**Kick-off: twin-fan delta jet for the flying school**

A flying school wants a radio-controlled delta-wing jet with two electric ducted fans for pupils who have outgrown propeller trainers. The school owns the fleet and pays for every repair. We expect to build 100 a year. Build cost matters a lot: this belongs at the cheap end of the market.

**Flying**
- Speed 35 m/s, with full control deflection available at that speed, and 6 g turns.
- One person launches it by hand, so thrust at rest must exceed weight.
- Flying mass no more than 1.2 kg.
- Supply 14.8 V, about 1,070 W at full throttle. Flights last 3 minutes at mixed throttle.
- If the radio link is lost, the motors must stop.

**Landing**
- Short grass, no runway. Allow for a 3 g touchdown.
- Wings level and up to 15° nose-up, neither the fans nor the tail may touch flat ground.

**What it must fit**
- The school's four-cell packs: 107 x 35 x 34 mm, 240 g, 2,200 mAh, rated 45C. The plug is our choice. Pupils change packs in the field without tools.
- Transport cases measuring 900 x 650 x 150 mm inside. The jet travels in one piece, ready to fly.

**Repair**
- Fans, servos, speed controllers and receiver must be replaceable with hand tools, without cutting the airframe.
- After a crash, the damaged portion should be replaceable without scrapping the aircraft.

**Environment**
- Dry weather, air temperature 5 to 35 °C.

Processes and suppliers are open. Please come back with a layout, a parts list, an assembly order and an honest check against each point above.

**Design reasoning**

**What the flying asks for**

1. **Loads.** I plan on 1.00 kg. A 6 g turn then needs 1.00 x 9.81 x 6 = 59 N of lift. Each outer wing has 2.8 of about 17 dm², so it carries about 10 N. At 35 m/s the dynamic pressure is 0.5 x 1.225 x 35² = 750 Pa. On an elevon of 126 x 50 mm that is 4.7 N, taken as 5 N. A 3 g touchdown is 29 N.

**Where two fans go in a thin delta**

2. **Fans in the wing.** Side by side in the fuselage, two 53 mm housings need 106 mm, but the spine is at most 52 mm wide there. I put one fan in a nacelle on each side, 92 mm from the centreline, with its axis in the chord plane. The price is yaw if one fan stops: 8 N x 0.092 m = 0.74 N·m, with no rudder to answer it. At a launch speed of 11 m/s the fins can't hold that: even at a lift coefficient of 1, their 0.012 m² about 0.27 m behind the balance point gives only 74 Pa x 0.012 m² x 0.27 m = 0.24 N·m. The pilot must then close the throttle at once and glide down.

3. **Fan power.** Each fan sweeps 1,480 mm². For 8 N the jet leaves at √(8 / (1.2 x 0.00148)) = 67 m/s, which takes 8 x 67 / 2 = 268 W of air power. The motor gives 0.075 N·m at 50,000 rpm, or 393 W. It draws 36 A from a 40 A controller.

4. **A spar through the ducts.** A spar that stopped at the nacelles would leave thin shells to carry the bending. Instead the wing runs on through each intake as a splitter, and one 6 x 4 mm carbon tube, 400 mm long, passes inside it. If the tube alone carried the outer wing's load to the centreline, it would see 10 N x 180 mm = 1,800 N·mm. Divided by 17 mm³ that is 106 MPa. All of one side's lift, 29.5 N at about 120 mm, would make it 208 MPa; pultruded carbon bears 600 MPa or more in compression.

5. **Three low fins.** One fin of the centre fin's shape with the same total area would stand about 157 mm above the ground, too tall for the case. One centre fin and two nacelle fins keep the height to 122 mm.

**Light behind, strong in front**

6. **Printed ASA shells.** Moulded foam would need a tool for every shape, which 100 aircraft a year hardly repay. Printing needs none, and the school can order a single section after a crash. Most skins are 0.4 mm, stiffened by 0.4 mm webs. An extra 0.2 mm everywhere would add at least 2 x 0.17 m² x 0.0002 m x 1,070 kg/m³ = 73 g, much of it behind the balance point. Only the nose and front fuselage, which hold and stop the pack, get 0.6 mm.

7. **Balance.** The pack lies at y = 430 to 537, against a foam bumper on the nose's 1.6 mm bulkhead. I estimate balance at y = 266, which is 28 mm ahead of the neutral point. Controllers beside the fans would have short motor leads. But moving 74 g back by about 377 mm shifts the balance 74 x 377 / 1,000 = 28 mm, the whole margin. They stay forward, and I accept motor leads of about 450 mm.

8. **Cooling.** Each controller sits on an ASA carrier, 3.8 mm clear, so that air passes both faces. A scoop under each chine feeds it, and the air leaves through the rear belly.

**Control without a tail**

9. **Two elevons, one servo each.** They move together for pitch and against each other for roll, 30° up and 25° down. The hinge moment is 5 N x 15 mm = 75 N·mm. Through a 13 mm arm and a 19 mm horn the servo needs 75 x 13 / 19 = 51 N·mm at neutral, and less at both ends of travel. It stalls at 200 N·mm.

10. **Hinge.** A 1.5 mm stainless wire is glued in the nacelle and the wing tip. The elevon turns on a drilled land at each end. Three clearances of 0.05 mm allow 0.15 / 19 rad = 0.45° of slack.

**Coming down on grass**

11. **Four skids instead of wheels.** Two lie under the balance point and double as the throwing grip. One under each nacelle touches first in a nose-up landing. The tail follows at 17°, before the fan housings can touch.

**Making**

- Shells: ASA filament prints, standing on a joint, rib or root. None is taller than 200 mm. Openings and inner roofs end in points where a flat roof would need support.
- Skids, tray, horns, latch and servo covers: solid ASA prints.
- Carriers and fan screw tabs: solid ASA too, because they sit near warm parts and PETG would soften sooner, near 80 °C.
- Alignment pins: 1.75 mm ASA filament, cut to length.
- Hinge pins: cut stainless wire. Pushrods: bent spring wire. Latch spring: coiled wire.
- Bought: fan units, servos, controllers, receiver, pack, spar, plugs, straps, hook-and-loop tape, foam bumper, magnets, pushrod stoppers, nuts and screws.

**Wiring**

- The pack feeds both controllers through an XT90 plug. Together they draw 72 A; the pack gives 2.2 x 45 = 99 A.
- Motor leads run in a straight tunnel along each side rib and plug into the controllers.
- One controller's 5 V, 3 A regulator feeds the receiver and servos.
- A servo extension lead crosses each splitter in its own conduit.

**Assembly and service**

1. Glue bay, front fuselage and nose on their pins. Add bumper and tray.
2. Fit spring, latch and skids to the mid fuselage, and glue it on. Lay in the servo extensions. Add rear fuselage and tail cone.
3. Join each intake to its nacelle, and glue in the fan tabs and nacelle skid. Pass the spar through the fuselage, then slide on nacelles and wings.
4. Fit elevons, hinge pins and tips, then servos, covers and pushrods.
5. Draw the motor leads up their tunnels, slide the fans in from behind and drive two screws each.
6. Screw in the loaded carriers. Fit fins, receiver, pack and hatch.

A fan comes out backwards with its leads. A servo comes out through its cover once its hot-melt is peeled. Controllers and receiver come out through the hatch.

**Check against the brief**

- Volume, 100 a year: suits printing without tools; machine hours not yet planned.
- Case: met. 787 x 560 x 122 mm, fins and skids included, in 900 x 650 x 150 mm.
- Mass, 1.2 kg: about 1.00 kg estimated with leads and glue; to be weighed. PLA would add 337 cm³ x (1.24 - 1.07) g/cm³ = 57 g. My 890 g specification figure is missed by about 110 g and must be corrected.
- Thrust above weight: 12 to 16 N estimated against 9.8 N; to be tested.
- Hand launch: at a lift coefficient of 0.8 it flies at about 11 m/s, so thrust must help the throw; to be tested.
- 35 m/s, and full deflection at that speed: to be tested. The servo's torque suffices by calculation.
- 6 g: the spar passes by calculation; glue joints and skins are to be tested.
- Power: 2 x 36 A x 14.8 V = 1,066 W by calculation. The current is to be measured; above 40 A the fan or controller must change.
- Three minutes: full throttle empties the pack in 2.2 / 72 h = 110 s. Using 80% of the charge, the average must stay below 35 A; to be tested.
- Radio loss: the receiver's failsafe cuts the throttle; to be tested on each aircraft.
- 3 g touchdown on short grass: to be tested. The nacelle skids sit in slots only 1 to 2 mm deep. Their glue must first be worked out for sideways load too, and the skids given a wider foot if it falls short.
- 15° nose-up: met, at 17°.
- Pack fit and change without tools: met, with latch, strap, hook-and-loop tape and plug. The 35 mm wide pack slides back 49 mm and lifts out through an opening at least 36 mm wide.
- Component replacement: met with hand tools and without cutting the airframe, by wired spares; a plain fan or controller would need its leads soldered. Spare fans come with leads and plugs already soldered on, and the plugs, 5.4 mm across, pass the 12 x 7.3 mm tunnel one at a time. Spare controllers come as a wired pair with their XT90, and with the arming link's socket once that is designed.
- Crash repair: a section must be cut off at its glued joint and a new one fitted; to be tested. One spar is glued through wings, intakes and mid fuselage, so a way to free or renew it has to be found.
- Dry weather, 5 to 35 °C: to be tested. PLA would soften near 60 °C, which a shell in full sun may approach and one in a hot parked car may reach. Every printed part is therefore ASA, which softens near 100 °C; it is less stiff and warps more in printing, so the tests in this list must be done on ASA shells.
- Cost: not costed, so the cheap end isn't shown; bought parts, print hours and assembly must be priced before release.

Other trade-offs: the stability margin is small and needs a balance check before flight. There is no fuse; pulling the XT90 is the only hard isolation. Both fans are thus live while the hatch is open, so a safe pack change is missed: the main red lead must run through an arming link that pulls out from outside. Still to be worked out are a seat in the skin or hatch that takes the pull on its socket, and a way for its leads clear of the pack as it slides out. The model that follows lacks this link, which must be in it before a jet is handed over. Two XT90 halves at 7 g and their leads will add about 20 g, which makes 1.02 kg. A fuse stays out because, blown in flight, it would take the elevons' supply too.

design.py (build123d, millimetres) builds the pieces and their assembly, and ends with product, the parts list, where each made piece names the folder of its shop programs. Its other words: bodies: what moves as one, the first standing still; joins: how the copies of a body hold; joints: a tree, each at 0 in the pose drawn; stops: copies that meet at the end of a range; loops: pins that close a linkage; springs: their two ends; cables: drawn only; order: each copy with the way it comes from, and how far; show: about six seconds of the product at work; yearly: how many are made in a year; spec: the ratings, loads, sizes and flows of such a product; drives: what moves each axis; balances: it walks, flies, swims or balances. Part 1 of 3:

FILE: design.py
"""Twin-fan delta jet, printed in thin shells. X to the right wing tip, Y to the nose; the airframe's pieces share one origin, on the chord plane near the trailing edge."""

import math
from bisect import bisect
from functools import cache

from build123d import *


# ---------------------------------------------------------------- outer form
DATUM = 40  # chord plane above the floor
EDGE = 0.4  # half the thickness of leading and trailing edges
RUN_OUT = 120  # length over which the wing thins toward its trailing edge
LINES = [  # y, half span, half thickness of the wing, crown, keel, half width of the spine
    (-105, 280, 14, 1.5, 1.2, 2),
    (-80, 280, 14, 6, 4, 10),
    (-50, 280, 14, 10.5, 7.5, 17),
    (-16, 280, 14, 14.5, 11, 23),
    (10, 280, 14, 17, 13, 25),
    (60, 277, 14, 21, 17, 27),
    (100, 267, 14, 23.5, 19, 29),
    (130, 253, 14, 25, 20.5, 30),
    (160, 233, 14, 26, 22, 31),
    (205, 200, 13.5, 27.5, 23, 32),
    (250, 166, 13, 29, 24, 33),
    (300, 129, 13.5, 31, 25.5, 34),
    (335, 104, 14.5, 34, 27, 35),
    (370, 83, 16, 37, 29, 35),
    (405, 66, 17, 39.5, 30.5, 35),
    (445, 53, 18, 39.5, 31.5, 34),
    (495, 40, 17.5, 35, 31.5, 31),
    (540, 30, 15.5, 27, 28.5, 25),
    (575, 22, 12, 18.5, 20, 18.5),
    (605, 12.5, 7, 10, 10.5, 10.5),
    (630, 2.5, 1.4, 2, 1.9, 2),
]
Y_END, Y_NOSE = LINES[0][0], LINES[-1][0]
Y_TRAIL, Y_INBOARD_TRAIL = 12, -5  # trailing edge of the wing, and of the inboard panel at the nacelle
TIP_ROUND = 6  # the wing tip's trailing corner
TAIL_CHINE = 0.9  # share of the spine's width that runs on as the tail cone

# ---------------------------------------------------------------- printed sections
Y_FRONT, Y_BAY, Y_MID, Y_REAR, Y_TAIL, Y_INTAKE = 540, 405, 300, 130, -16, 100
X_ROOT, X_WING, X_TIP = 58, 126, 253
SKIN, WEB, BAY_WEB, DUCT_WALL, WALL = 0.4, 0.4, 0.5, 0.45, 0.9
FRONT_SKIN, BULKHEAD = 0.6, 1.6  # the front carries the pack, and the nose and its bulkhead stop it in a hard landing
NOSE_WALL, ROOT_RIB = 1.5, 0.65  # solid strip behind a leading edge; the rib on which a wing is printed
RIM, FRAME, RAMP = 2.2, 0.8, 4  # glue rim at a joint: its width, its thickness on the bed (four layers), its lead-up at the top of a print
X_KEEL, X_KEEL_TAIL = 20.5, 9
LATTICE = 64
GLUE = 0.1
TALL = 120  # reach of a cut that goes right through

# ---------------------------------------------------------------- spar, pins and hinge
SPAR_D, SPAR_BORE, SPAR_LENGTH, SPAR_SOCKET, Y_SPAR = 6, 4, 400, 6.2, 170
PIN_D, PIN_SOCKET, PIN_LONG, PIN_SHORT, BOSS_D = 1.75, 2.0, 18, 8, 3.8
Y_SIDE_PINS = (80, 270)
X_NACELLE_PIN = 31.6
Y_TIP_PIN = 90
Z_BAY_PIN = 18.4  # at this joint the pins lie above the keel windows
Y_LEAD, LEAD_WAY = 155.5, (12, 5)  # straight way for a servo's extension lead and its socket
TUNNEL, Y_TUNNEL, Y_SPLICE = (12, -3.9, -11.2), 18, 60  # for a motor's leads, along the fuselage's side rib: width, roof, floor; its mouth

# ---------------------------------------------------------------- elevons
Y_HINGE, HINGE_GAP = 58, 0.5
HINGE_D, HINGE_SOCKET, HINGE_BORE = 1.5, 1.7, 1.9  # steel wire, glued in its sockets
HINGE_LAND, LINK_PLAY = 6, 0.05  # the elevon turns on a drilled land at each end; play in it and in each hole of the linkage
ELEVON_UP, ELEVON_DOWN = 30, 25
STUD_D = 2  # the stopper's stud
HORN, HORN_T, HORN_TANG, HORN_NOTCH, HORN_HOLE = 19, 2, (37, 54), 3, STUD_D + LINK_PLAY

# ---------------------------------------------------------------- nacelles
X_FAN = 92
NACELLE = [(-8, 27.8), (20, 29.2), (60, 30), (Y_INTAKE, 30), (160, 28.5), (200, 26.4), (240, 24)]  # y, outer radius
LIP = [(237, 9), (200, 26.4)]  # y, z: the rake of the mouth
SPLITTER = [(Y_INTAKE, 0.5), (Y_SPAR, 4.5), (200, 6.4), (240, 13.5)]  # y, half thickness
Y_TAB, Y_SHELF, Z_NOTCH = 4, 22, 10  # the notch in which the fan's lugs lie
FAN_SEAT, Y_CONE = 53.4, 74
TAB = (5.4, 16, 9)

FAN_D, FAN_BORE, FAN_Y = 53, 50.6, (-13, 36)
LUG_X, LUG_Y, LUG = 30.4, 12, (67, 16, 2)
LEAD_SLOT = (-5, 3, -12.5, -2.5)  # in the housing's wall, behind each lug: y from, y to, z from, z to
HUB_D, BLADES, VANES = 26, 12, 4
Y_MOTOR, MOTOR_HOLES, SHAFT_D, STATOR_TEETH, POLES = 10, 16, 3, 6, 4
BEARING_D, BEARING_W, Y_BEARINGS = 7, 3, (7, -11)  # 683
Y_ROTOR, ROTOR_WEB, STEM_D, Y_GRUB = 19, 5, 5, 14.5

# ---------------------------------------------------------------- fins: root chord, tip chord, set-back of the tip, height, root and tip thickness, foot
NACELLE_FIN, FIN_CANT, FIN_ROOT = (96, 27, 110, 57, 5, 2.2, 2), 15, (12.8, 98, 25.2)
CENTRE_FIN, FIN_TILT, CENTRE_FIN_ROOT = (100, 27, 118, 84, 5.5, 2.2, 3), 7.5, (-2, 14)

# ---------------------------------------------------------------- hatch and latch
Y_HATCH = 425  # joint of its halves
CANOPY = [(Y_MID, 4.6), (335, 14), (375, 21), (Y_HATCH, 22), (485, 21), (520, 15.5), (Y_FRONT, 9)]  # y, half width
Z_SILL, LEDGE, HATCH_GAP = 21, 2.4, 0.25
MAGNET, Y_MAGNET = (6, 3), 534
X_HATCH_PIN, Z_HATCH_PIN = 13, 27
LATCH, BOLT, KNOB, Y_KNOB, Z_LATCH, LATCH_TRAVEL, SLIDE = (13, 28, 4.4), (4, 3, 4.4), (4, 5, 8.5), 284, 25, 5, 0.25
Y_NAIL = 306.5  # nick by which a fingernail lifts the hatch
SPRING_D, SPRING_WIRE, SPRING_COILS, SPRING_FITTED, SPRING_FREE, SPRING_NOTCH = 4.2, 0.35, 10, 16, 21, 4

# ---------------------------------------------------------------- belly and battery bay
SKID_Y, SKID_T, Z_SKID = (222, 296), 2, -15.5
NACELLE_SKID_Y, Z_NACELLE_SKID = (14, 60), -28  # these touch first, and keep the fans off the ground at any nose-up angle
SCOOP = [(452, 30, -5, 8), (492, 28.5, -14.5, 10)]  # ram-air scoop, its tail and its mouth: y, x, z, inner radius
AIR_OUT = (0, 92, 28, 60)  # x, y, width, length
KEEL_WAY = (430, 112, 29)  # window in the keel webs for a controller and its leads: y, length, height
TRAY_Y, TRAY_T, Z_TRAY, X_STRINGER, STRINGER = (328, 532), 1.5, -20.5, 9, 0.9
BATTERY, BATTERY_PAD, BUMPER = (35, 107, 34), (25, 100, 2), (26, 3, 26)
# With the pack against its bumper the jet balances at y = 266, 28 ahead of its neutral point: 7% of the mean chord. The pack may lie up to 15 further back
Y_BATTERY = Y_FRONT - BUMPER[1] - BATTERY[1] / 2
Z_BATTERY = Z_TRAY + BATTERY_PAD[2]
STRAP_W, STRAP_T = 20, 1
CONTROLLER, Y_CONTROLLER, SLEEVE = (9, 55, 25), 437.5, 0.3
BULLET_D, BULLET_BODY, BULLET_PITCH, SOCKET_HEIGHT = 3.5, 4.8, 6, 3.2
CARRIER_T, STAND_OFF, Z_PADS, TIE_W, Y_TIE = 1.2, 3.8, (-8.5, 11), 8, 433  # four pads hold a controller off its carrier, so that air passes both its faces
X_CARRIER = X_KEEL - FRONT_SKIN / 2 - GLUE  # its outboard face, and the tray's edge
X_CONTROLLER = X_CARRIER + STAND_OFF
X_CARRIER_SCREW, Y_CARRIER_SCREWS = 13.5, (396, 413)
RECEIVER, Y_RECEIVER, PLUG_PITCH, PLUG = (20, 32, 11), 345, 2.54, (2.4, 7.8, 14)
XT90, POLE_D, POLE_PITCH, CUP, Y_XT90 = (10, 21, 21), 4.5, 11, 5, 462
PLUG_PAD = (25, 37, 2)  # keeps the plug and its solder cups off the pack's soft sleeve
GRIP = 0.04  # how much smaller a socket is drawn than its sprung contact

# ---------------------------------------------------------------- 9 g servo and linkage
SERVO, SERVO_TOWER, SERVO_OFFSET, SERVO_LUGS = (20, 23, 12), 4, 5.5, (15, 2, 32, 28)  # lugs: height, thickness, length, hole spacing
X_SERVO, Y_SERVO, Z_SERVO = 131, 128, -0.5  # bottom of the case, on the output axis
ARM, ARM_T, X_ARM = 13, 1.6, X_SERVO + 26.8
ROD_D, ROD_BEND, ROD_OFFSET, ROD_TAIL, ROD_SPARE = 1.2, 2.4, 3.4, 5, 7  # the bend's inside radius is 1.5 wire diameters
X_ROD = X_ARM + ROD_OFFSET
STOPPER_D, STOPPER_SHOULDER, STOPPER_PLAY = 6, 2, 0.2
X_HORN = X_ROD - STOPPER_SHOULDER - STOPPER_PLAY - HORN_T / 2
COVER, COVER_T, COVER_SLOT = (128.5, 163, 107, 163), 0.8, (10, 28)  # x from, x of the gable, y from, y to
COVER_SCREWS = [(137, 112), (159, 159)]
EXTENSION, X_EXTENSION = (4, 10.5, 18), 143  # the extension lead's socket, on a shelf beside the servo; its middle
SCREW_D, PILOT, SCREW_HOLE = 2.2, 1.7, 2.5  # No. 2 tapping screw


# ================================================================ the skin
def fair(rows, y):
    """The columns of a table at y, on curves that pass through its rows and never overshoot them."""
    k = min(max(bisect([r[0] for r in rows], y) - 1, 0), len(rows) - 2)
    step = rows[k + 1][0] - rows[k][0]
    t = (y - rows[k][0]) / step

    def slope(i, c):
        p, q = ((rows[j + 1][c] - rows[j][c]) / (rows[j + 1][0] - rows[j][0]) for j in (max(i - 1, 0), min(i, len(rows) - 2)))
        return 2 * p * q / (p + q) if p * q > 0 else 0

    return [(1 + 2 * t) * (1 - t) ** 2 * rows[k][c] + t * t * (3 - 2 * t) * rows[k + 1][c] + step * t * (1 - t) * ((1 - t) * slope(k, c) - t * slope(k + 1, c)) for c in range(1, len(rows[0]))]


@cache
def lines(y):
    return fair(LINES, y)


def height(x, y, side=1):
    """How far the upper (1) or lower (-1) skin stands from the chord plane: an elliptic wing section, and the spine blended into it."""
    span, thick, crown, keel, spine = lines(y)

    def wing(x):
        t = min(max((x - X_ROOT) / (X_WING - X_ROOT), 0), 1)
        trail = Y_TAIL + (Y_TRAIL - Y_TAIL) * t * t * (3 - 2 * t)
        return EDGE + thick * math.tanh(max(y - trail, 0) / RUN_OUT) * math.sqrt(max(1 - (x / span) ** 2, 0))

    return wing(abs(x)) + ((crown if side > 0 else keel) - wing(0)) * max(1 - abs(x / spine) ** 3, 0) ** 2


def inner_height(x, y, side, wall):
    return height(x, y, side) - wall * math.hypot(1, (height(x + 0.05, y, side) - height(x - 0.05, y, side)) / 0.1)


def section(y, zone, wall=0.0):
    """The outline across the airframe at y in one zone, or that of the room behind a wall."""
    span, spine = lines(y)[0], lines(y)[4]
    x0, x1, count = {"forebody": (0, span, 14), "centre": (0, X_ROOT, 12), "tail": (0, TAIL_CHINE * spine, 8), "nacelle": (X_ROOT, X_WING, 5), "wing": (X_WING, span, 9)}[zone]
    if wall:
        x0, x1 = x0 and x0 + wall, x1 - wall - (NOSE_WALL - SKIN) * (x1 == span)
        while inner_height(x1, y, -1, wall) < 0.4:
            x1 -= 0.02
    first, last = math.asin(x0 / span), math.asin(x1 / span)
    crowd = 1 if x0 else min((math.asin(spine / span) / last - 1 / 8) * 8 / 3, 1)  # more points over the spine
    steps = [k / count for k in range(0 if x0 else -count, count + 1)]
    across = [span * math.sin(first + (last - first) * (crowd * t + (1 - crowd) * t**3)) for t in steps]
    top, bottom = ([Vector(x, y, side * inner_height(x, y, side, wall)) for x in across] for side in (1, -1))
    order = [float(k) for k in range(len(across))]
    return Wire([Edge.make_spline(top, parameters=order), Edge.make_line(top[-1], bottom[-1]), Edge.make_spline(bottom[::-1], parameters=order), Edge.make_line(bottom[0], top[0])])


@cache
def hull(y0, y1, zone, wall=0.0):
    """The airframe from y0 to y1 as one solid, or the room inside it."""
    count = max(round((y1 - y0) / (7 if zone == "forebody" else 15)), 1)
    return Solid.make_loft([section(y0 + (y1 - y0) * k / count, zone, wall) for k in range(count + 1)])


def mouth(y, way, zone, on_bed, skin=SKIN):
    """The opening inside a glue rim at the joint y; the section lies toward way. A rim at the top of a print is led up to by a ramp."""
    depth = FRAME if on_bed else RAMP
    return Solid.make_loft([section(y, zone, RIM), section(y + way * depth, zone, RIM if on_bed else skin + 0.06)], ruled=True)


def room(bed, top, zone, skin=SKIN):
    """The room in a section that is printed from the joint at y = bed to the joint at y = top."""
    way = 1 if top > bed else -1
    return hull(*sorted((bed + way * FRAME, top - way * RAMP)), zone, skin).fuse(mouth(bed, way, zone, True), mouth(top, -way, zone, False, skin))


# ================================================================ features that the sections share
def block(x0, x1, y0, y1, z0, z1):
    return Solid.make_box(abs(x1 - x0), abs(y1 - y0), abs(z1 - z0), Plane((min(x0, x1), min(y0, y1), min(z0, z1))))


def rod(d, at, along, length):
    return Solid.make_cylinder(d / 2, length, Plane(at, z_dir=along))


def prism(corners, z0, z1):
    return Solid.extrude(Face(Wire.make_polygon([(x, y, z0) for x, y in corners])), (0, 0, z1 - z0))


def side_prism(corners, x0, x1):
    return Solid.extrude(Face(Wire.make_polygon([(x0, y, z) for y, z in corners])), (x1 - x0, 0, 0))


def diamond(x, y, wide, long):
    return [(x - wide / 2, y), (x, y - long / 2), (x + wide / 2, y), (x, y + long / 2)]


def web(a, b, thick=WEB, holes=()):
    """An upright web from a to b in plan. holes: (distance from a, length, height), pointed so that they print without support."""
    a, b = Vector(*a), Vector(*b)
    way = (b - a).normalized()
    with BuildPart() as part:
        with BuildSketch(Plane(a, x_dir=way, z_dir=way.cross(Vector(0, 0, 1)))):
            Rectangle((b - a).length, TALL, align=(Align.MIN, Align.CENTER))
            for at, long, high in holes:
                Polygon((at - long / 2, 0), (at - long / 2 + high * 0.6, -high / 2), (at + long / 2 - high * 0.6, -high / 2), (at + long / 2, 0), (at + long / 2 - high * 0.6, high / 2), (at - long / 2 + high * 0.6, high / 2), align=None, mode=Mode.SUBTRACT)
        extrude(amount=thick / 2, both=True)
    return part.part


def gusset(x, y, side, way):
    """It fills the fork where a diagonal leaves a keel web."""
    return prism([(x, y), (x, y + 2 * way), (x + 2 * side, y + 2 * way)], -TALL, TALL)


def lattice(x0, x1, y0, y1, thick=WEB, free=()):
    """Diagonal webs over that part of the right wing, each with a lightening hole; the squares in free have none."""
    half, webs = LATTICE / 2, []
    for i in range(math.ceil((x1 - x0) / half)):
        for j in range(math.ceil((y1 - y0) / half)):
            x, y, rise = x0 + (i + 0.5) * half, y0 + (j + 0.5) * half, -1 if (i + j) % 2 else 1
            if (i, j) not in free and x - half / 2 < lines(y - rise * half / 2)[0] - 8:
                high, reach = round(height(x + 6, y + 6 * rise) * 1.1), half / 2 + 0.1
                hole = (reach * math.sqrt(2), 22, high) if high >= 4 else (9, 8, 3)
                webs.append(web((x - reach, y - rise * reach), (x + reach, y + rise * reach), thick, [hole]))
    return webs


def boss(at, along, depth):
    """Stock round a pin's socket, pointed at its inner end."""
    with BuildPart() as part:
        with BuildSketch(Plane(at, z_dir=along)):
            Circle(BOSS_D / 2)
        extrude(amount=depth + 0.6)
        add(Solid.make_cone(BOSS_D / 2, 0.1, BOSS_D, Plane(Vector(at) + Vector(along) * (depth + 0.6), z_dir=along)))
    return part.part


def cone_boss(at, along, depth=PIN_SHORT / 2):
    """Stock round a socket that lies flat in the print."""
    return Solid.make_cone(BOSS_D / 2 + depth, BOSS_D / 2 - 0.8, depth + 0.9, Plane(at, z_dir=along))


def socket(at, along, depth, d=PIN_SOCKET):
    return rod(d, at, along, depth + 0.2)


def spar_collar(x, way):
    """Stock round the spar where it passes a rib."""
    return Solid.make_cone(7, 3.8, 3, Plane((x, Y_SPAR, 0), z_dir=(way, 0, 0)))


def lead_way(x0, x1):
    with BuildPart() as part:
        with BuildSketch(Plane.YZ.offset(x0)), Locations((Y_LEAD, 0)):
            RectangleRounded(*LEAD_WAY, 1)
        extrude(amount=x1 - x0)
    return part.part


def tunnel(side, y0, y1, wall=0.0, floor=None):
    """The straight way for one motor's leads, or its body with that wall. The side rib is its outboard wall."""
    wide, roof, low = TUNNEL
    x_rib = X_ROOT - SKIN - 0.05
    return block(side * (x_rib - wide - wall), side * (X_ROOT if wall else x_rib), y0, y1, floor or low - wall, roof + wall)


def keel_pins(y, x=X_KEEL):
    return [(side * x, y, Z_BAY_PIN if y == Y_BAY else 0) for side in (1, -1)]


def keel_webs(y0, y1, thick, hole):
    """Both keel webs of a forebody section, with the controller's window and one more hole: y, length, height."""
    start = min(y0, KEEL_WAY[0] - KEEL_WAY[1] / 2) - 1
    return [web((x, start), (x, y1 + 1), thick, [(y - start, long, high) for y, long, high in (KEEL_WAY, hole)]) for x in (X_KEEL, -X_KEEL)]


def canopy(grow, z0, z1=TALL):
    """The hatch's outline, grown sideways, from z0 up to z1."""
    rows = [(CANOPY[0][0] - 2, CANOPY[0][1] - 0.5), *CANOPY[1:-1], (CANOPY[-1][0] + 2, CANOPY[-1][1] - 0.7)]
    right, left = ([Vector(side * (half + grow), y, z0) for y, half in rows] for side in (1, -1))
    return Solid.extrude(Face(Wire([Edge.make_spline(right), Edge.make_line(right[-1], left[-1]), Edge.make_spline(left[::-1]), Edge.make_line(left[0], right[0])])), (0, 0, z1 - z0))


def hatchway(grow, z0, z1):
    """The opening inside the ledge; it ends in a point behind the magnet."""
    point = Y_MAGNET - 8
    return canopy(grow, z0, z1) & prism([(-30, Y_MID - 5), (30, Y_MID - 5), (30, point - 30), (0, point), (-30, point - 30)], -TALL, TALL)


def magnet_boss(z, way):
    return Solid.make_cone(7, 4, MAGNET[1] + 0.2, Plane((0, Y_MAGNET, z), z_dir=(0, 0, way)))


def magnet_pocket(way):
    return rod(MAGNET[0] + 0.2, (0, Y_MAGNET, Z_SILL), (0, 0, way), MAGNET[1])


def stringers():
    """Two ribs on the belly that carry the whole length of the tray; the strap passes through their notches."""
    top, (y0, y1), half = Z_TRAY - TRAY_T, TRAY_Y, STRAP_W / 2 + 1
    notch = [(Y_BATTERY - half, top), (Y_BATTERY - half, top - 2), (Y_BATTERY + half, top - 2), (Y_BATTERY + half + 3, top)]
    outline = [(y0 - 12, top - 10), (y0, top), *notch, (y1, top), (y1, top - 15), (y0 - 12, top - 15)]
    return [side_prism(outline, x - STRINGER / 2, x + STRINGER / 2) for x in (X_STRINGER, -X_STRINGER)]


def scoop(side, wall=0.0):
    """The throat of a ram-air scoop under the chine, or its cowl with that wall."""
    return Solid.make_loft([Wire.make_circle(radius + wall, Plane((side * x, y, z), x_dir=UP, z_dir=AHEAD)) for y, x, z, radius in SCOOP], ruled=True)


def scoop_gable(side):
    """The opening in the skin runs out in a point ahead of the scoop's mouth, so that it prints without support."""
    y, x, z, radius = SCOOP[-1]
    with BuildPart() as gable:
        with BuildSketch(Plane((side * x, y, z), x_dir=AHEAD, z_dir=(side, 0, -1))):
            Polygon((0, -radius), (2 * radius, 0), (0, radius), align=None)
        extrude(amount=radius / 2, both=True)
    return gable.part


def belly_hole(sizes):
    """A flush opening in the lower skin, pointed both ways."""
    return prism(diamond(*sizes), -TALL, -3)


def aerofoil(chord, thick, back=0.0, z=0.0, inset=0.0):
    """A symmetric fin section with its nose at y = -back; inset gives the room inside, or the recess round it if negative."""
    start, stop = (2 / chord, 0.84) if inset > 0 else (0, 1)
    steps = [start + (stop - start) * (k / 10) ** 2 for k in range(11)]
    half = lambda s: EDGE + (thick - 2 * EDGE) * 5 * (0.2969 * s**0.5 - 0.126 * s - 0.3516 * s**2 + 0.2843 * s**3 - 0.1036 * s**4) - inset
    longer = min(inset, 0)
    right, left = ([Vector(side * half(s), -back - longer - s * (chord - 2 * longer), z) for s in steps] for side in (1, -1))
    order = [float(k) for k in range(11)]
    return Wire([Edge.make_spline(right, parameters=order), Edge.make_line(right[-1], left[-1]), Edge.make_spline(left[::-1], parameters=order), Edge.make_line(left[0], right[0])])


def fin_recess(sizes, grow, floor=0.0):
    return Solid.extrude(Face(aerofoil(sizes[0], sizes[4], z=floor, inset=-grow)), (0, 0, 12))


CENTRE_FIN_PLACE = Pos(0, *CENTRE_FIN_ROOT) * Rot(FIN_TILT, 0, 0)


def nacelle_fin_place(side):
    return Pos(side * (X_FAN + FIN_ROOT[0]), *FIN_ROOT[1:]) * Rot(0, side * FIN_CANT, 0)


AHEAD, ASTERN, RIGHT, LEFT, UP = (0, 1, 0), (0, -1, 0), (1, 0, 0), (-1, 0, 0), (0, 0, 1)
CUT = Mode.SUBTRACT


# ================================================================ fuselage
def make_nose():
    with BuildPart() as inside:
        add(hull(Y_FRONT + BULKHEAD, Y_NOSE - 8, "forebody", FRONT_SKIN))
        add(side_prism([(Y_FRONT, -70), (Y_NOSE - 10, 0), (Y_FRONT, 70)], -TALL, TALL), mode=Mode.INTERSECT)  # gable
        add([boss(at, AHEAD, PIN_LONG / 2) for at in keel_pins(Y_FRONT)], mode=CUT)
    with BuildPart() as nose:
        add(hull(Y_FRONT, Y_NOSE, "forebody"))
        add(inside.part, mode=CUT)
        add(rod(4, (0, Y_FRONT, -20), AHEAD, 2 * BULKHEAD), mode=CUT)  # vent
        add([socket(at, AHEAD, PIN_LONG / 2) for at in keel_pins(Y_FRONT)], mode=CUT)
    return nose.part


def cabin(y0, y1, inside, skin=SKIN, cowls=()):
    """A forebody section with the hatch's coaming and ledge."""
    with BuildPart() as cells:
        add(inside)
        add(canopy(skin, Z_SILL - WALL), mode=CUT)
        add([boss(at, way, PIN_LONG / 2) for y, way in ((y0, AHEAD), (y1, ASTERN)) for at in keel_pins(y)], mode=CUT)
    with BuildPart() as part:
        add([hull(y0, y1, "forebody"), *cowls])
        add(cells.part, mode=CUT)
        add(canopy(0, Z_SILL), mode=CUT)
        add(hatchway(-LEDGE, Z_SILL - 2, Z_SILL + 1), mode=CUT)
        add([socket(at, way, PIN_LONG / 2) for y, way in ((y0, AHEAD), (y1, ASTERN)) for at in keel_pins(y)], mode=CUT)
    return part.part


def make_front_fuselage():
    with BuildPart() as inside:
        add(room(Y_BAY, Y_FRONT, "forebody", FRONT_SKIN))
        add([way for side in (1, -1) for way in (scoop(side), scoop_gable(side))])
        add(keel_webs(Y_BAY, Y_FRONT, FRONT_SKIN, (508, 26, 16)), mode=CUT)
        add(stringers(), mode=CUT)
        add(magnet_boss(Z_SILL - 0.7, -1), mode=CUT)
    with BuildPart() as front:
        add(cabin(Y_BAY, Y_FRONT, inside.part, FRONT_SKIN, [scoop(side, FRONT_SKIN) for side in (1, -1)]))
        add(magnet_pocket(-1), mode=CUT)
    return front.part


def make_bay_fuselage():
    with BuildPart() as diagonals:
        add(lattice(X_KEEL, X_WING, Y_MID - 3, Y_BAY - LATTICE / 2, BAY_WEB, free=[(0, 0), (0, 1), (0, 2)]))  # a duct beside each keel web, for the cooling air and the motor's leads
        mirror(about=Plane.YZ)
    with BuildPart() as inside:
        add(room(Y_MID, Y_BAY, "forebody"))
        add(keel_webs(Y_MID, Y_BAY, WEB, (342, 50, 24)), mode=CUT)
        add(diagonals.part, mode=CUT)
        add(stringers(), mode=CUT)
        add(block(-LATCH[0] / 2 - 2, LATCH[0] / 2 + 2, Y_MID - 1, Y_MID + 1.5, Z_SILL - 0.5, TALL), mode=CUT)  # stop for the latch
    return cabin(Y_MID, Y_BAY, inside.part)


def make_mid_fuselage():
    ends = [(at, way) for y, way in ((Y_MID, ASTERN), (Y_REAR, AHEAD)) for at in keel_pins(y)]
    sides = [((side * X_ROOT, Y_SIDE_PINS[1], 0), (-side, 0, 0)) for side in (1, -1)]
    y_latch = Y_MID - LATCH[1]
    y_spring = y_latch + SPRING_NOTCH - SPRING_FITTED
    with BuildPart() as inside:
        add(room(Y_MID, Y_REAR, "centre"))
        for side in (1, -1):
            add(web((side * X_KEEL, Y_REAR - 1), (side * X_KEEL, Y_MID + 1), holes=[(Y_LEAD - Y_REAR + 2, 17, 11), (66, 28, 18), (125, 46, 20)]), mode=CUT)
            add([spar_collar(side * X_KEEL, side), spar_collar(side * X_ROOT, -side)], mode=CUT)
            for y, way, hole in ((Y_SPAR + 46, -1, 24), (Y_SPAR + 50, 1, 26)):
                add(web((side * X_KEEL, y), (side * X_ROOT, y + way * 37), holes=[(hole, 30, 14)]), mode=CUT)
                add(gusset(side * X_KEEL, y, side, way), mode=CUT)
            add([tunnel(side, Y_REAR - 1, Y_MID + 1, WEB, -TALL).cut(tunnel(side, Y_REAR - 1, Y_MID + 1, floor=-TALL))], mode=CUT)
            add(side_prism([(SKID_Y[0] - 1, Z_SKID + 0.6), (SKID_Y[0] - 1, -TALL), (Y_MID + 1, -TALL), (Y_MID + 1, Z_SKID + 0.6)], side * X_KEEL - SKID_T / 2 - 0.7, side * X_KEEL + SKID_T / 2 + 0.7), mode=CUT)
        add([boss(at, way, PIN_LONG / 2) for at, way in ends] + [cone_boss(*pin) for pin in sides], mode=CUT)
        add(block(-LATCH[0] / 2 - 1.2, LATCH[0] / 2 + 1.2, y_spring - 1.2, Y_MID + 1, Z_LATCH - LATCH[2] / 2 - 1.2, TALL), mode=CUT)  # latch housing
    with BuildPart() as mid:
        add(hull(Y_REAR, Y_MID, "centre"))
        add(inside.part, mode=CUT)
        add(rod(SPAR_SOCKET, (-X_WING, Y_SPAR, 0), RIGHT, 2 * X_WING), mode=CUT)
        add([lead_way(side * X_ROOT - 2, side * X_ROOT + 2) for side in (1, -1)], mode=CUT)
        add([tunnel(side, Y_REAR - 1, Y_MID + 1) for side in (1, -1)], mode=CUT)
        add([socket(at, way, PIN_LONG / 2) for at, way in ends] + [socket(*pin, PIN_SHORT / 2) for pin in sides], mode=CUT)
        add([block(x - SKID_T / 2 - GLUE, x + SKID_T / 2 + GLUE, SKID_Y[0] - GLUE, SKID_Y[1] + GLUE, -TALL, Z_SKID) for x in (X_KEEL, -X_KEEL)], mode=CUT)
        half, high = LATCH[0] / 2 + SLIDE, LATCH[2] / 2 + SLIDE
        add(block(-half, half, y_latch - LATCH_TRAVEL, Y_MID + 1, Z_LATCH - high, Z_LATCH + high), mode=CUT)
        add(block(-KNOB[0] / 2 - SLIDE, KNOB[0] / 2 + SLIDE, Y_KNOB - KNOB[1] / 2 - LATCH_TRAVEL - 0.5, Y_MID + 1, Z_LATCH, TALL), mode=CUT)
        add(rod(SPRING_D + 0.4, (0, y_spring, Z_LATCH), AHEAD, SPRING_FITTED), mode=CUT)
    return mid.part


def make_rear_fuselage():
    ends = [(at, ASTERN) for at in keel_pins(Y_REAR)] + [(at, AHEAD) for at in keel_pins(Y_TAIL, X_KEEL_TAIL)]
    sides = [((side * X_ROOT, Y_SIDE_PINS[0], 0), (-side, 0, 0)) for side in (1, -1)]
    y_knee = 40  # where the keel webs have closed in to the tail cone's pins
    y_solid = -2  # behind it the inboard panels are solid
    with BuildPart() as inside:
        add(hull(y_solid, Y_REAR - FRAME, "centre", SKIN))
        add(mouth(Y_REAR, -1, "centre", True))
        add(hull(Y_TAIL + RAMP, y_solid, "tail", SKIN + 0.1))
        add(Solid.make_loft([section(Y_TAIL, "tail", RIM), section(Y_TAIL + RAMP, "tail", SKIN + 0.16)], ruled=True))
        add([web((side * X_KEEL, Y_REAR), (side * X_KEEL_TAIL, y_knee), holes=[(34, 44, 18), (74, 22, 13)]) for side in (1, -1)], mode=CUT)
        add([web((side * X_KEEL_TAIL, y_knee + 1), (side * X_KEEL_TAIL, Y_TAIL - 1), holes=[(18, 24, 11)]) for side in (1, -1)], mode=CUT)
        add([web((side * X_KEEL_TAIL, y_knee - 1), (side * (X_KEEL_TAIL + y_knee - y_solid), y_solid - 1), holes=[(16, 18, 7)]) for side in (1, -1)], mode=CUT)
        add([gusset(side * X_KEEL_TAIL, y_knee - 1, side, -1) for side in (1, -1)], mode=CUT)
        add([boss(at, way, PIN_LONG / 2) for at, way in ends] + [cone_boss(*pin) for pin in sides], mode=CUT)
        add(CENTRE_FIN_PLACE * side_prism([(17, 7), (1, -0.8), (-30, -0.8), (-30, 7)], -3.6, 3.6), mode=CUT)
        add([tunnel(side, Y_TUNNEL - 10, Y_REAR + 1, WEB, -TALL) for side in (1, -1)], mode=CUT)
    with BuildPart() as rear:
        add(hull(Y_TAIL, Y_REAR, "centre"))
        add([tunnel(side, Y_TUNNEL, Y_REAR, WEB) for side in (1, -1)])  # where the wing thins, they stand out below it
        add(inside.part, mode=CUT)
        chine = TAIL_CHINE * lines(Y_TAIL)[4]
        add([prism([(side * chine, Y_TAIL), (side * chine, Y_TAIL - 1), (side * (X_ROOT + 1), Y_TAIL - 1), (side * (X_ROOT + 1), Y_INBOARD_TRAIL)], -TALL, TALL) for side in (1, -1)], mode=CUT)
        add(CENTRE_FIN_PLACE * fin_recess(CENTRE_FIN, GLUE), mode=CUT)
        add(belly_hole(AIR_OUT), mode=CUT)
        add([tunnel(side, 0, Y_REAR + 1) for side in (1, -1)], mode=CUT)
        add([socket(at, way, PIN_LONG / 2) for at, way in ends] + [socket(*pin, PIN_SHORT / 2) for pin in sides], mode=CUT)
    return rear.part


def make_tail_cone():
    pins = keel_pins(Y_TAIL, X_KEEL_TAIL)
    with BuildPart() as inside:
        add(hull(Y_END + 20, Y_TAIL - FRAME, "tail", SKIN))
        add(CENTRE_FIN_PLACE * fin_recess(CENTRE_FIN, GLUE + 0.6, -0.8), mode=CUT)
        add([boss(at, ASTERN, PIN_LONG / 2) for at in pins], mode=CUT)
    with BuildPart() as tail:
        add(hull(Y_END, Y_TAIL, "tail"))
        add(inside.part, mode=CUT)
        add(CENTRE_FIN_PLACE * fin_recess(CENTRE_FIN, GLUE), mode=CUT)
        add(rod(11, (0, Y_TAIL, 0), ASTERN, 2), mode=CUT)
        add([socket(at, ASTERN, PIN_LONG / 2) for at in pins], mode=CUT)
    return tail.part


# ================================================================ hatch
def keeper_stock():
    """The hatch's solid rear end, gabled so that it prints without support."""
    point = Y_NAIL + 2
    return prism([(-15, Y_MID - 1), (15, Y_MID - 1), (15, point + 18), (0, point), (-15, point + 18)], -TALL, TALL)


def hatch_half(y0, y1, end, *bosses):
    """The canopy between two joints, shut at its outer end and printed on the face at Y_HATCH. bosses: stock that stays solid."""
    way = 1 if end > Y_HATCH else -1
    pins = [(x, Y_HATCH, Z_HATCH_PIN) for x in (X_HATCH_PIN, -X_HATCH_PIN)]
    with BuildPart() as inside:
        add(hull(*sorted((Y_HATCH + way * FRAME, end - way * 1.5)), "forebody", SKIN))
        add(canopy(-HATCH_GAP - SKIN, Z_SILL + 0.6), mode=Mode.INTERSECT)
        add([boss(at, (0, way, 0), PIN_SHORT / 2) for at in pins] + list(bosses), mode=CUT)
    with BuildPart() as under:
        add(hatchway(-LEDGE - 1, Z_SILL - 1, Z_SILL + 1))
        add(block(-TALL, TALL, Y_HATCH + way * FRAME, end - way * 1.5, -TALL, TALL), mode=Mode.INTERSECT)
        add(keeper_stock(), mode=CUT)
    with BuildPart() as half:
        add(hull(y0, y1, "forebody"))
        add(canopy(-HATCH_GAP, Z_SILL), mode=Mode.INTERSECT)
        add(block(-TALL, TALL, end, end + way * 5, -TALL, TALL), mode=CUT)
        add(inside.part, mode=CUT)
        add(under.part, mode=CUT)
        with BuildSketch(Plane.XZ.offset(-Y_HATCH)), Locations((0, Z_SILL)):
            RectangleRounded(19, 18, 3)  # arch for the supply leads
        extrude(amount=2, both=True, mode=CUT)
        add([socket(at, (0, way, 0), PIN_SHORT / 2) for at in pins], mode=CUT)
    return half.part


def make_front_hatch():
    with BuildPart() as hatch:
        add(hatch_half(Y_HATCH, Y_FRONT, Y_FRONT - HATCH_GAP, magnet_boss(Z_SILL + 0.5, 1)))
        add(magnet_pocket(1), mode=CUT)
    return hatch.part


def make_rear_hatch():
    floor = Z_LATCH - LATCH[2] / 2
    with BuildPart() as hatch:
        add(hatch_half(Y_MID, Y_HATCH, Y_MID + HATCH_GAP, keeper_stock()))
        add(block(-BOLT[0] / 2 - 0.3, BOLT[0] / 2 + 0.3, Y_MID - 1, Y_MID + BOLT[1] + 1, floor - 0.1, floor + BOLT[2] + 0.4), mode=CUT)  # keeper for the bolt
        crown = lines(Y_NAIL)[2]
        add(side_prism([(Y_NAIL - 4, crown + 1), (Y_NAIL, crown - 2.2), (Y_NAIL - 1.2, crown + 1)], -TALL, TALL), mode=CUT)
    return hatch.part


def make_latch():
    """Its origin is the middle of the shoulder that stops on the bay."""
    floor = -LATCH[2] / 2
    with BuildPart() as latch:
        Box(*LATCH, align=(Align.CENTER, Align.MAX, Align.CENTER))
        add(side_prism([(0, floor), (BOLT[1], floor), (BOLT[1], floor + 0.6), (0, floor + BOLT[2])], -BOLT[0] / 2, BOLT[0] / 2))  # the hatch's edge drives its ramp back
        add(block(-SPRING_D / 2 - 0.2, SPRING_D / 2 + 0.2, -LATCH[1], -LATCH[1] + SPRING_NOTCH, floor, -floor), mode=CUT)
        with BuildSketch(Plane.XY.offset(-floor)), Locations((0, Y_KNOB - Y_MID)):
            RectangleRounded(KNOB[0], KNOB[1], 1.5)
        extrude(amount=KNOB[2] + floor)
        chamfer(latch.edges().group_by(Axis.Z)[-1], 0.6)
    return latch.part


def make_latch_spring():
    with BuildPart() as spring:
        with BuildSketch():
            Circle(SPRING_D / 2)
            Circle(SPRING_D / 2 - SPRING_WIRE, mode=CUT)
        extrude(amount=SPRING_FITTED)
    return spring.part


# ================================================================ nacelles
FAN_PLANE = Plane((X_FAN, 0, 0), x_dir=(0, 0, -1), z_dir=RIGHT)  # radius across, y along


def barrel(y0, y1, inset=0.0):
    """The nacelle's round body from y0 to y1, less an inset."""
    with BuildPart() as part:
        with BuildSketch(FAN_PLANE):
            with BuildLine():
                outline = Spline([(fair(NACELLE, y)[0] - inset, y) for y in (y0 + (y1 - y0) * k / 6 for k in range(7))])
                Polyline(outline @ 1, (0, y1), (0, y0), outline @ 0)
            make_face()
        revolve(axis=Axis((X_FAN, 0, 0), AHEAD))
    return part.part


def splitter(inset=0.0):
    rows = [(y, half - inset) for y, half in SPLITTER]
    if inset:
        rows[0] = (Y_INTAKE + 9, 0.4)
    with BuildPart() as part:
        with BuildSketch(Plane.YZ.offset(X_ROOT - 2)):
            Polygon(*[(y, -half) for y, half in rows], (rows[-1][0] + 3, -rows[-1][1]), (rows[-1][0] + 3, rows[-1][1]), *rows[::-1], align=None)
            fillet([v for v in vertices() if Y_SPAR - 1 < v.X < rows[-1][0] - 1], 150)
        extrude(amount=X_WING - X_ROOT + 4)
    return part.part


def nacelle_pins(way):
    return [((X_FAN + x, Y_INTAKE, 0), way) for x in (X_NACELLE_PIN, -X_NACELLE_PIN)]


def nacelle_pads():
    """Stock for those pins, from the tube to each rib."""
    return [block(x - 4, x + 4, Y_INTAKE - 5.2, Y_INTAKE + 5.2, -BOSS_D / 2, BOSS_D / 2) for (x, y, z), way in nacelle_pins(AHEAD)]


def rib_pins(y):
    return [((X_ROOT, y, 0), RIGHT), ((X_WING, y, 0), LEFT)]


def make_intake():
    """The wing's strip with the forward half of a nacelle. It is the same above and below, so it serves both sides."""
    y_mouth = NACELLE[-1][0]
    (y_corner, z_corner), (y_lip, z_lip) = LIP
    rake = (y_corner - y_lip) / (z_lip - z_corner)
    with BuildPart() as tube:
        add(barrel(Y_INTAKE, y_corner + 1))
        add([side_prism([(y_corner + 2 * rake, side * (z_corner - 2)), (y_lip - 4 * rake, side * (z_lip + 4)), (y_corner + 2 * rake, side * (z_lip + 4))], X_ROOT, X_WING) for side in (1, -1)], mode=CUT)
        with BuildSketch(), Locations((X_FAN, y_corner)):
            Ellipse(20, y_corner - y_lip - 0.6)  # blunts the lip
        extrude(amount=TALL, both=True, mode=CUT)
    with BuildPart() as duct:
        add(barrel(Y_INTAKE, y_mouth, DUCT_WALL))
        add(splitter(), mode=CUT)
    with BuildPart() as duct_wall:
        add(barrel(Y_INTAKE - 1, y_mouth + 1, 0.03))
        add(splitter(SKIN), mode=CUT)
    with BuildPart() as inside:
        add(hull(Y_INTAKE + FRAME, Y_MID - RAMP, "nacelle", SKIN))
        add(mouth(Y_MID, -1, "nacelle", False))
        add(duct_wall.part, mode=CUT)
        add([spar_collar(X_ROOT, 1), spar_collar(X_WING, -1)], mode=CUT)
        walls = (Y_LEAD - LEAD_WAY[0] / 2 - FRAME, Y_LEAD + LEAD_WAY[0] / 2, Y_SPAR + SPAR_SOCKET)
        add([block(X_FAN - half, X_FAN + half, y, y + FRAME, -6, 6) for y, half in ((y, fair(NACELLE, y)[0] - 1.2) for y in walls)], mode=CUT)  # in the splitter: a conduit for the servo's lead, and one for the spar
        add(web((X_FAN, walls[-1]), (X_FAN, Y_MID), holes=[(18, 22, 5), (78, 60, 12)]), mode=CUT)
        add(nacelle_pads() + [cone_boss(*pin) for pin in rib_pins(Y_SIDE_PINS[1])], mode=CUT)
    with BuildPart() as intake:
        add(hull(Y_INTAKE, Y_MID, "nacelle"))
        add(tube.part)
        add(duct.part, mode=CUT)
        add(inside.part, mode=CUT)
        with BuildSketch(Plane.YZ), Locations((Y_SPAR, 0)):  # a teardrop, as the spar's socket lies flat in the print
            Circle(SPAR_SOCKET / 2)
            Polygon((2, -2.3), (4.2, 0), (2, 2.3), align=None)
        extrude(amount=X_TIP, mode=CUT)
        add([lead_way(x - 2, x + 2) for x in (X_ROOT, X_WING)], mode=CUT)
        add([socket(*pin, PIN_SHORT / 2) for pin in nacelle_pins(AHEAD) + rib_pins(Y_SIDE_PINS[1])], mode=CUT)
    return intake.part


@cache
def make_right_nacelle():
    """The rear half: a cone leads the air into the fan's seat, and the lugs lie on two shelves. Cone, seat and tube close into a box ring, which takes the skid's load round the fan."""
    y_back, y_fan, seat, bore = NACELLE[0][0], FAN_Y[1], FAN_SEAT / 2, FAN_BORE / 2
    (y_heel, y_toe), pocket = NACELLE_SKID_Y, SKID_T / 2 + GLUE
    hinge = ((X_WING, Y_HINGE, 0), LEFT)
    z_pad, fin = -TAB[2] - WALL, nacelle_fin_place(1)
    with BuildPart() as duct:
        add(barrel(y_back - 1, Y_INTAKE, DUCT_WALL))
        with BuildSketch(FAN_PLANE):
            front, rear = (fair(NACELLE, y)[0] - DUCT_WALL / 2 for y in (Y_CONE, Y_SHELF + 2))
            airway = [(front, Y_CONE + 4), (bore, y_fan + 4), (bore, y_fan), (seat, y_fan), (seat, y_fan - 7), (rear, Y_SHELF + 1)]
            hollow = [(rear, Y_SHELF + 2.4), (seat + DUCT_WALL, y_fan - 6.8), (seat + DUCT_WALL, y_fan + 1), (bore + DUCT_WALL + 0.2, y_fan + 5.5), (front - 0.8, Y_CONE - 7), (front, Y_CONE - 7)]
            Polygon(*airway, *hollow, align=None)
        revolve(axis=Axis((X_FAN, 0, 0), AHEAD), mode=CUT)
        add(fin * prism([(-3.4, 3), (-3.4, -55), (-1.3, -NACELLE_FIN[0] - 1), (1.3, -NACELLE_FIN[0] - 1), (3.4, -55), (3.4, 3)], -0.8, 4), mode=CUT)  # rib under the fin
        keel = [(y_heel - 1, -TALL), (y_heel - 1, -seat - 0.3), (y_fan, -seat - 0.3), (y_fan + 4, -bore - 0.3), (y_toe + 1, Z_NACELLE_SKID + 0.6), (y_toe + 12, -seat - 3), (y_toe + 12, -TALL)]
        add(side_prism(keel, X_FAN - pocket - WALL, X_FAN + pocket + WALL), mode=CUT)  # rib over the skid
    with BuildPart() as inside:
        add(hull(Y_SHELF + 12, Y_INTAKE - FRAME, "nacelle", SKIN))
        add(barrel(Y_SHELF, Y_INTAKE + 1, 0.03), mode=CUT)
        add(nacelle_pads() + [cone_boss(*pin) for pin in (*rib_pins(Y_SIDE_PINS[0]), hinge)], mode=CUT)
    with BuildPart() as nacelle:
        add(hull(Y_SHELF, Y_INTAKE, "nacelle"))
        add(barrel(y_back, Y_INTAKE))
        add(duct.part, mode=CUT)
        add(inside.part, mode=CUT)
        # The shelves are as deep as the fan screws, so the outer one's corner shows behind the wing
        add([side_prism([(Y_TAB, 0), (Y_TAB, z_pad), (Y_SHELF + 1, z_pad), (Y_SHELF + 10, -WALL), (Y_SHELF + 10, 0)], X_FAN + side * (seat + 0.1), X_FAN + side * (X_WING - X_FAN)) for side in (1, -1)])
        add(side_prism([(Y_SHELF, 0), (Y_SHELF, Z_NOTCH), (y_back - 0.5, seat), (y_back - 2, seat), (y_back - 2, -TALL), (Y_TAB, -TALL), (Y_TAB, 0)], X_ROOT - 1, X_WING + 1), mode=CUT)
        add([block(x - TAB[0] / 2 - GLUE, x + TAB[0] / 2 + GLUE, 0, Y_TAB + TAB[1], -TAB[2], 1) for x in (X_FAN + LUG_X, X_FAN - LUG_X)], mode=CUT)
        add(fin * fin_recess(NACELLE_FIN, GLUE), mode=CUT)
        add(block(X_FAN - pocket, X_FAN + pocket, y_heel - GLUE, y_toe + GLUE, -TALL, Z_NACELLE_SKID), mode=CUT)
        add([socket(*pin, PIN_SHORT / 2) for pin in (*nacelle_pins(ASTERN), *rib_pins(Y_SIDE_PINS[0]))] + [socket(*hinge, PIN_SHORT / 2, HINGE_SOCKET)], mode=CUT)
        add([rod(2, (x, y, 4.5), ASTERN, 1) for (x, y, z), way in nacelle_pins(ASTERN)] + [rod(2, (X_FAN + side * 28, y_fan + 8, 0), (side, 0, 0), 3) for side in (1, -1)], mode=CUT)  # vents
    return nacelle.part


def make_left_nacelle():
    return mirror(make_right_nacelle(), about=Plane.YZ)


def make_fan_tab():
    with BuildPart() as tab:
        Box(*TAB, align=(Align.CENTER, Align.MIN, Align.MAX))
        chamfer(tab.edges().filter_by(Axis.Z).group_by(Axis.Y)[-1], 0.5)
        with Locations((0, LUG_Y - Y_TAB)):
            Hole(PILOT / 2)
    return tab.part


# ================================================================ wings
def cover_outline(grow):
    """The servo cover about its own middle; the gable lets its opening print without support."""
    x0, x1, y0, y1 = COVER
    half = (y1 - y0) / 2 + grow
    x0, x1 = x0 - grow - COVER_MIDDLE[0], x1 + grow * 0.4 - COVER_MIDDLE[0]
    return [(x0, -half), (x1, -half), (x1 + half, 0), (x1, half), (x0, half)]


COVER_MIDDLE = (152, (COVER[2] + COVER[3]) / 2)


def cover_place(side):
    """The plane of the lower skin at the servo."""
    x, y = COVER_MIDDLE
    pitch = math.degrees(math.atan2(height(x, y - 20) - height(x, y + 20), 40))
    roll = math.degrees(math.atan2(height(x + 20, y) - height(x - 20, y), 40))
    return Pos(side * x, y, 0.1 - height(x, y)) * Rot(pitch, side * roll, 0)


def cover_screws(side=1):
    return [(side * (x - COVER_MIDDLE[0]), y - COVER_MIDDLE[1]) for x, y in COVER_SCREWS]


def behind_wall(inset):
    """The wing's plan, ahead of the elevon and inboard of the tip."""
    y0, y1 = (Y_HINGE + height(x, Y_HINGE) + HINGE_GAP + 0.3 + inset for x in (X_WING, X_TIP))
    return prism([(X_WING - 1, y0), (X_TIP, y1), (X_TIP, Y_MID + 1), (X_WING - 1, Y_MID + 1)], -TALL, TALL)


def gabled_post(x0, x1, y0, y1):
    """Stock from skin to skin; it grows out of both skins, so that it prints without support."""
    with BuildPart() as post:
        with BuildSketch(Plane.XZ.offset(-y0)):
            Polygon((x0, 0), (x0 - 8, -7), (x1, -7), (x1, 7), (x0 - 8, 7), align=None)
        extrude(amount=y1 - y0, dir=AHEAD)
    return post.part


def spar_socket(wall=0.0):
    """The spar's blind socket, which ends in a cone, or the sleeve round it."""
    radius, end = SPAR_SOCKET / 2 + wall, SPAR_LENGTH / 2 + 0.5 + wall
    with BuildPart() as part:
        with BuildSketch(Plane.XY.shift_origin((0, Y_SPAR, 0))):
            Polygon((X_WING - 1, 0), (end + 1.2 * radius, 0), (end, radius), (X_WING - 1, radius), align=None)
        revolve(axis=Axis((0, Y_SPAR, 0), RIGHT))
    return part.part

@cache
def make_right_wing():
    cover, pins = cover_place(1), [((X_WING, y, 0), RIGHT) for y in Y_SIDE_PINS]
    y0, y1 = (Y_SERVO + SERVO_OFFSET + way * (SERVO[1] / 2 + GLUE) for way in (-1, 1))
    z0, z1 = Z_SERVO - SERVO[2] / 2, Z_SERVO + SERVO[2] / 2
    x_lugs = X_SERVO + SERVO_LUGS[0]
    with BuildPart() as diagonals:
        add(lattice(X_WING, X_TIP, Y_HINGE, Y_MID - LATTICE / 2, free=[(0, 1), (0, 2), (1, 2), (0, 3), (1, 3)]))  # clear of the servo and its plug
    with BuildPart() as cradle:
        add(block(X_WING, x_lugs, y0 - WALL, y1 + WALL, z0, TALL))
        x_shelf, y_shelf = X_EXTENSION + EXTENSION[2] / 2, Y_LEAD + EXTENSION[1] / 2
        add(block(X_WING, x_shelf, y1, y_shelf + WEB, z1, TALL))  # shelf for the extension's socket
        add([block(X_WING - 1, x_shelf + 1, y1 + WALL, y_shelf, z1 + WEB, TALL), block(x_lugs, x_shelf + 1, y1, y1 + 5, z1, TALL)], mode=CUT)
        add(block(X_WING - 1, x_lugs + 1, y0, y1, z0 - 1, z1), mode=CUT)
        add(block(X_WING - 1, x_lugs + 1, y0, y1, z1 + WEB, TALL), mode=CUT)
        with BuildSketch(Plane.XZ.offset(-y1)):
            Polygon((X_SERVO, z0 - 1), (X_SERVO + 13.5, z0 - 1), (X_SERVO + 4, Z_SERVO + 2.5), (X_SERVO, Z_SERVO + 2.5), align=None)  # notch for the lead, open toward the cover
        extrude(amount=-2, mode=CUT)
    with BuildPart() as screw_boss:
        with BuildSketch(Plane.XZ):
            Polygon((-9, 1), (2.6, 1), (2.6, 7), (-2.6, 7), align=None)
        extrude(amount=2.3, both=True)
    with BuildPart() as inside:
        add(hull(Y_HINGE - 1, Y_MID - 12, "wing", SKIN))
        add(behind_wall(SKIN), mode=Mode.INTERSECT)
        split(bisect_by=Plane.YZ.offset(X_WING + ROOT_RIB))
        add(diagonals.part, mode=CUT)
        add([block(X_WING, X_WING + 2, y - 2, y + 2, -TALL, TALL) for y in (Y_HINGE + 2 * LATTICE, Y_HINGE + 3 * LATTICE)], mode=CUT)  # feet of the lattice
        add(web((X_WING, Y_SPAR), (X_TIP, Y_SPAR)), mode=CUT)
        add(spar_socket(SKIN + 0.05), mode=CUT)
        add([boss(*pin, PIN_SHORT / 2) for pin in pins], mode=CUT)
        add([gabled_post(X_TIP - 5, X_TIP + 1, Y_TIP_PIN - 2, Y_TIP_PIN + 2), gabled_post(X_TIP - FRAME, X_TIP + 1, Y_HINGE, Y_SPAR)], mode=CUT)  # stock for the pin; tip rib
        add(cradle.part, mode=CUT)
        add(cover * prism([(x - 3 * (x < 0), y) for x, y in cover_outline(0.9)], -2, COVER_T + 0.8), mode=CUT)  # ledge, down to the root rib
        add([cover * Pos(x, y, 0) * screw_boss.part for x, y in cover_screws()], mode=CUT)
    with BuildPart() as opening:
        add(prism(cover_outline(-1.8), 0, COVER_T + 1))
        (xa, ya), (xb, yb) = cover_screws()
        add([prism([(xa - 12, ya + 2.5), (xa + 3, ya + 2.5), (xa + 10, ya - 4.5), (xa - 12, ya - 4.5)], -1, 5), prism([(xb - 15, yb + 4.5), (xb - 8, yb - 2.5), (xb + 10, yb - 2.5), (xb + 10, yb + 4.5)], -1, 5)], mode=CUT)  # lands for the screws
        add(prism(cover_outline(0.2), -3, COVER_T))
        add([rod(PILOT, (x, y, 0), UP, 7.5) for x, y in cover_screws()])
    with BuildPart() as wing:
        add(hull(Y_HINGE - 2, Y_MID, "wing"))
        add(behind_wall(0), mode=Mode.INTERSECT)
        add(inside.part, mode=CUT)
        add(cover * opening.part, mode=CUT)
        add(spar_socket(), mode=CUT)
        add(lead_way(X_WING - 1, X_WING + 1), mode=CUT)
        add([socket(*pin, PIN_SHORT / 2) for pin in (*pins, ((X_TIP, Y_TIP_PIN, 0), LEFT))], mode=CUT)
        with BuildSketch(Plane.YZ.offset(X_WING)), Locations((98, 0), (204, 0), (232, 0)):
            SlotOverall(24, 9)  # lightening holes in the root rib
        extrude(amount=1, both=True, mode=CUT)
    return wing.part


def make_left_wing():
    return mirror(make_right_wing(), about=Plane.YZ)


def make_wing_tip():
    """The same above and below, so it serves both sides. It traps the hinge pin."""
    pins = [((X_TIP, y, 0), RIGHT) for y in (Y_HINGE, Y_TIP_PIN)]
    with BuildPart() as inside:
        add(hull(Y_TRAIL + 20, Y_REAR - 12, "wing", SKIN))
        split(bisect_by=Plane.YZ.offset(X_TIP + FRAME))
        add([block(X_TIP, X_TIP + 5.2, at[1] - 2, at[1] + 2, -TALL, TALL) for at, way in pins], mode=CUT)
    with BuildPart() as tip:
        add(hull(Y_TRAIL, Y_REAR + 5, "wing"))
        split(bisect_by=Plane.YZ.offset(X_TIP))
        with BuildSketch(), Locations((lines(Y_TRAIL)[0] - TIP_ROUND + 0.2, Y_TRAIL + TIP_ROUND - 0.2)):
            Rectangle(2 * TIP_ROUND, 2 * TIP_ROUND, align=(Align.MIN, Align.MAX))
            Circle(TIP_ROUND, mode=CUT)
        extrude(amount=TALL, both=True, mode=CUT)
        add(inside.part, mode=CUT)
        add([socket(*pin, PIN_SHORT / 2, d) for pin, d in zip(pins, (HINGE_SOCKET, PIN_SOCKET))], mode=CUT)
        add(rod(2.5, (X_TIP, (Y_HINGE + Y_TIP_PIN) / 2, 0), RIGHT, 1), mode=CUT)  # vent
    return tip.part


def elevon_body(x0, x1, wall=0.0):
    """A round nose about the hinge and a wedge behind it."""
    with BuildPart() as part:
        for x in (x0, (x0 + x1) / 2, x1):
            radius, chord = height(x, Y_HINGE), Y_HINGE - Y_TRAIL
            wedge = math.asin((radius - EDGE) / chord)
            trail = Y_TRAIL + wall * chord / (radius - EDGE)
            with BuildSketch(Plane.YZ.offset(x)):
                with BuildLine():
                    y, z = Y_HINGE - (radius - wall) * math.sin(wedge), (radius - wall) * math.cos(wedge)
                    ThreePointArc((y, z), (Y_HINGE + radius - wall, 0), (y, -z))
                    Polyline((y, -z), (trail, -EDGE), (trail, EDGE), (y, z))
                make_face()
        loft()
    return part.part


ELEVON_X = (X_WING + HINGE_GAP, X_TIP - HINGE_GAP)


def hinge_bore():
    """A land at each end, and between them a wider guide that leads the wire from one to the other."""
    (x0, x1), land, guide = ELEVON_X, (HINGE_D + LINK_PLAY) / 2, HINGE_BORE / 2
    with BuildPart() as part:
        with BuildSketch(Plane.XY.shift_origin((0, Y_HINGE, 0))):
            Polygon((X_WING, 0), (X_TIP, 0), (X_TIP, land), (x1 - HINGE_LAND, land), (x1 - HINGE_LAND - 1, guide), (x0 + HINGE_LAND + 1, guide), (x0 + HINGE_LAND, land), (X_WING, land), align=None)
        revolve(axis=Axis((0, Y_HINGE, 0), RIGHT))
    return part.part


@cache
def make_right_elevon():
    x0, x1 = ELEVON_X
    y0, y1 = HORN_TANG
    with BuildPart() as inside:
        add(elevon_body(x0 + FRAME, x1, SKIN))
        add(gabled_post(x1 - FRAME, X_TIP, Y_TRAIL, Y_HINGE + 8), mode=CUT)  # end rib
        add(rod(HINGE_BORE + 2 * SKIN + 0.1, (X_WING, Y_HINGE, 0), RIGHT, X_TIP - X_WING), mode=CUT)
        add(block(X_WING, X_TIP, Y_HINGE, Y_HINGE + 8, -WEB / 2, WEB / 2), mode=CUT)
        add(gabled_post(X_HORN - HORN_T, X_HORN + HORN_T, y0 - 1, y1 + 1), mode=CUT)  # stock for the horn
        add([web((x, y1 - 1), (x + way * 36, y1 - 37)) for x, way in ((X_HORN, 1), (X_TIP - 4, -1))], mode=CUT)
    with BuildPart() as elevon:
        add(elevon_body(x0, x1))
        add(inside.part, mode=CUT)
        add(hinge_bore(), mode=CUT)
        tooth = (y1 - y0 - HORN_NOTCH) / 2
        with Locations((X_HORN, y0 + tooth / 2, 1), (X_HORN, y1 - tooth / 2, 1)):
            Box(HORN_T + 2 * GLUE, tooth + 2 * GLUE, TALL, align=(Align.CENTER, Align.CENTER, Align.MAX), mode=CUT)  # pockets for the horn's two teeth
        add(rod(3, (X_WING, y1 - 6, 0), RIGHT, 2), mode=CUT)  # vent
    return elevon.part


def make_left_elevon():
    return mirror(make_right_elevon(), about=Plane.YZ)


def make_horn():
    """Its origin is on the hinge line."""
    y0, y1 = (y - Y_HINGE for y in HORN_TANG)
    with BuildPart() as horn:
        with BuildSketch(Plane.YZ):
            Polygon((y1, 1), (y0, 1), (y0, -3.5), (-2.2, -HORN - 2.6), (2.9, -HORN + 1.8), (y1, -6), align=None)
            with Locations((0, -HORN)):
                Circle(3.5)
                Circle(HORN_HOLE / 2, mode=CUT)
            with Locations(((y0 + y1) / 2, 0)):
                Rectangle(HORN_NOTCH, 7.8, mode=CUT)
        extrude(amount=HORN_T / 2, both=True)
    return horn.part


@cache
def make_right_servo_cover():
    with BuildPart() as cover:
        with BuildSketch():
            Polygon(*cover_outline(0), align=None)
            fillet(vertices(), 1)
            with Locations((X_ARM - COVER_MIDDLE[0], Y_SERVO - 1 - COVER_MIDDLE[1])):
                RectangleRounded(*COVER_SLOT, 1.5, mode=CUT)
            with Locations(*cover_screws()):
                Circle(SCREW_HOLE / 2, mode=CUT)
        extrude(amount=COVER_T)
    return cover.part


def make_left_servo_cover():
    return mirror(make_right_servo_cover(), about=Plane.YZ)


# ================================================================ fins
def fin(chord, tip_chord, back, high, thick, tip_thick, foot):
    """Its origin is the nose of its root; the straight foot stands in the recess."""

    def station(z, inset=0.0):
        t = max(z - foot, 0) / (high - foot)
        return aerofoil(chord + (tip_chord - chord) * t, thick + (tip_thick - thick) * t, back * t, z, inset)

    with BuildPart() as inside:
        add(Solid.make_loft([station(z, SKIN) for z in (FRAME, foot, high * 0.86)], ruled=True))
        add([block(-thick, thick, y, y + WEB, foot + 3, high) for y in (-chord * 0.4, -chord * 0.68)], mode=CUT)
    with BuildPart() as part:
        add(Solid.make_loft([station(z) for z in (0, foot, high)], ruled=True))
        add(inside.part, mode=CUT)
        add(rod(2, (0, -chord * 0.3, 0), UP, 1), mode=CUT)  # vent
    return part.part


def make_centre_fin():
    return fin(*CENTRE_FIN)


def make_nacelle_fin():
    return fin(*NACELLE_FIN)
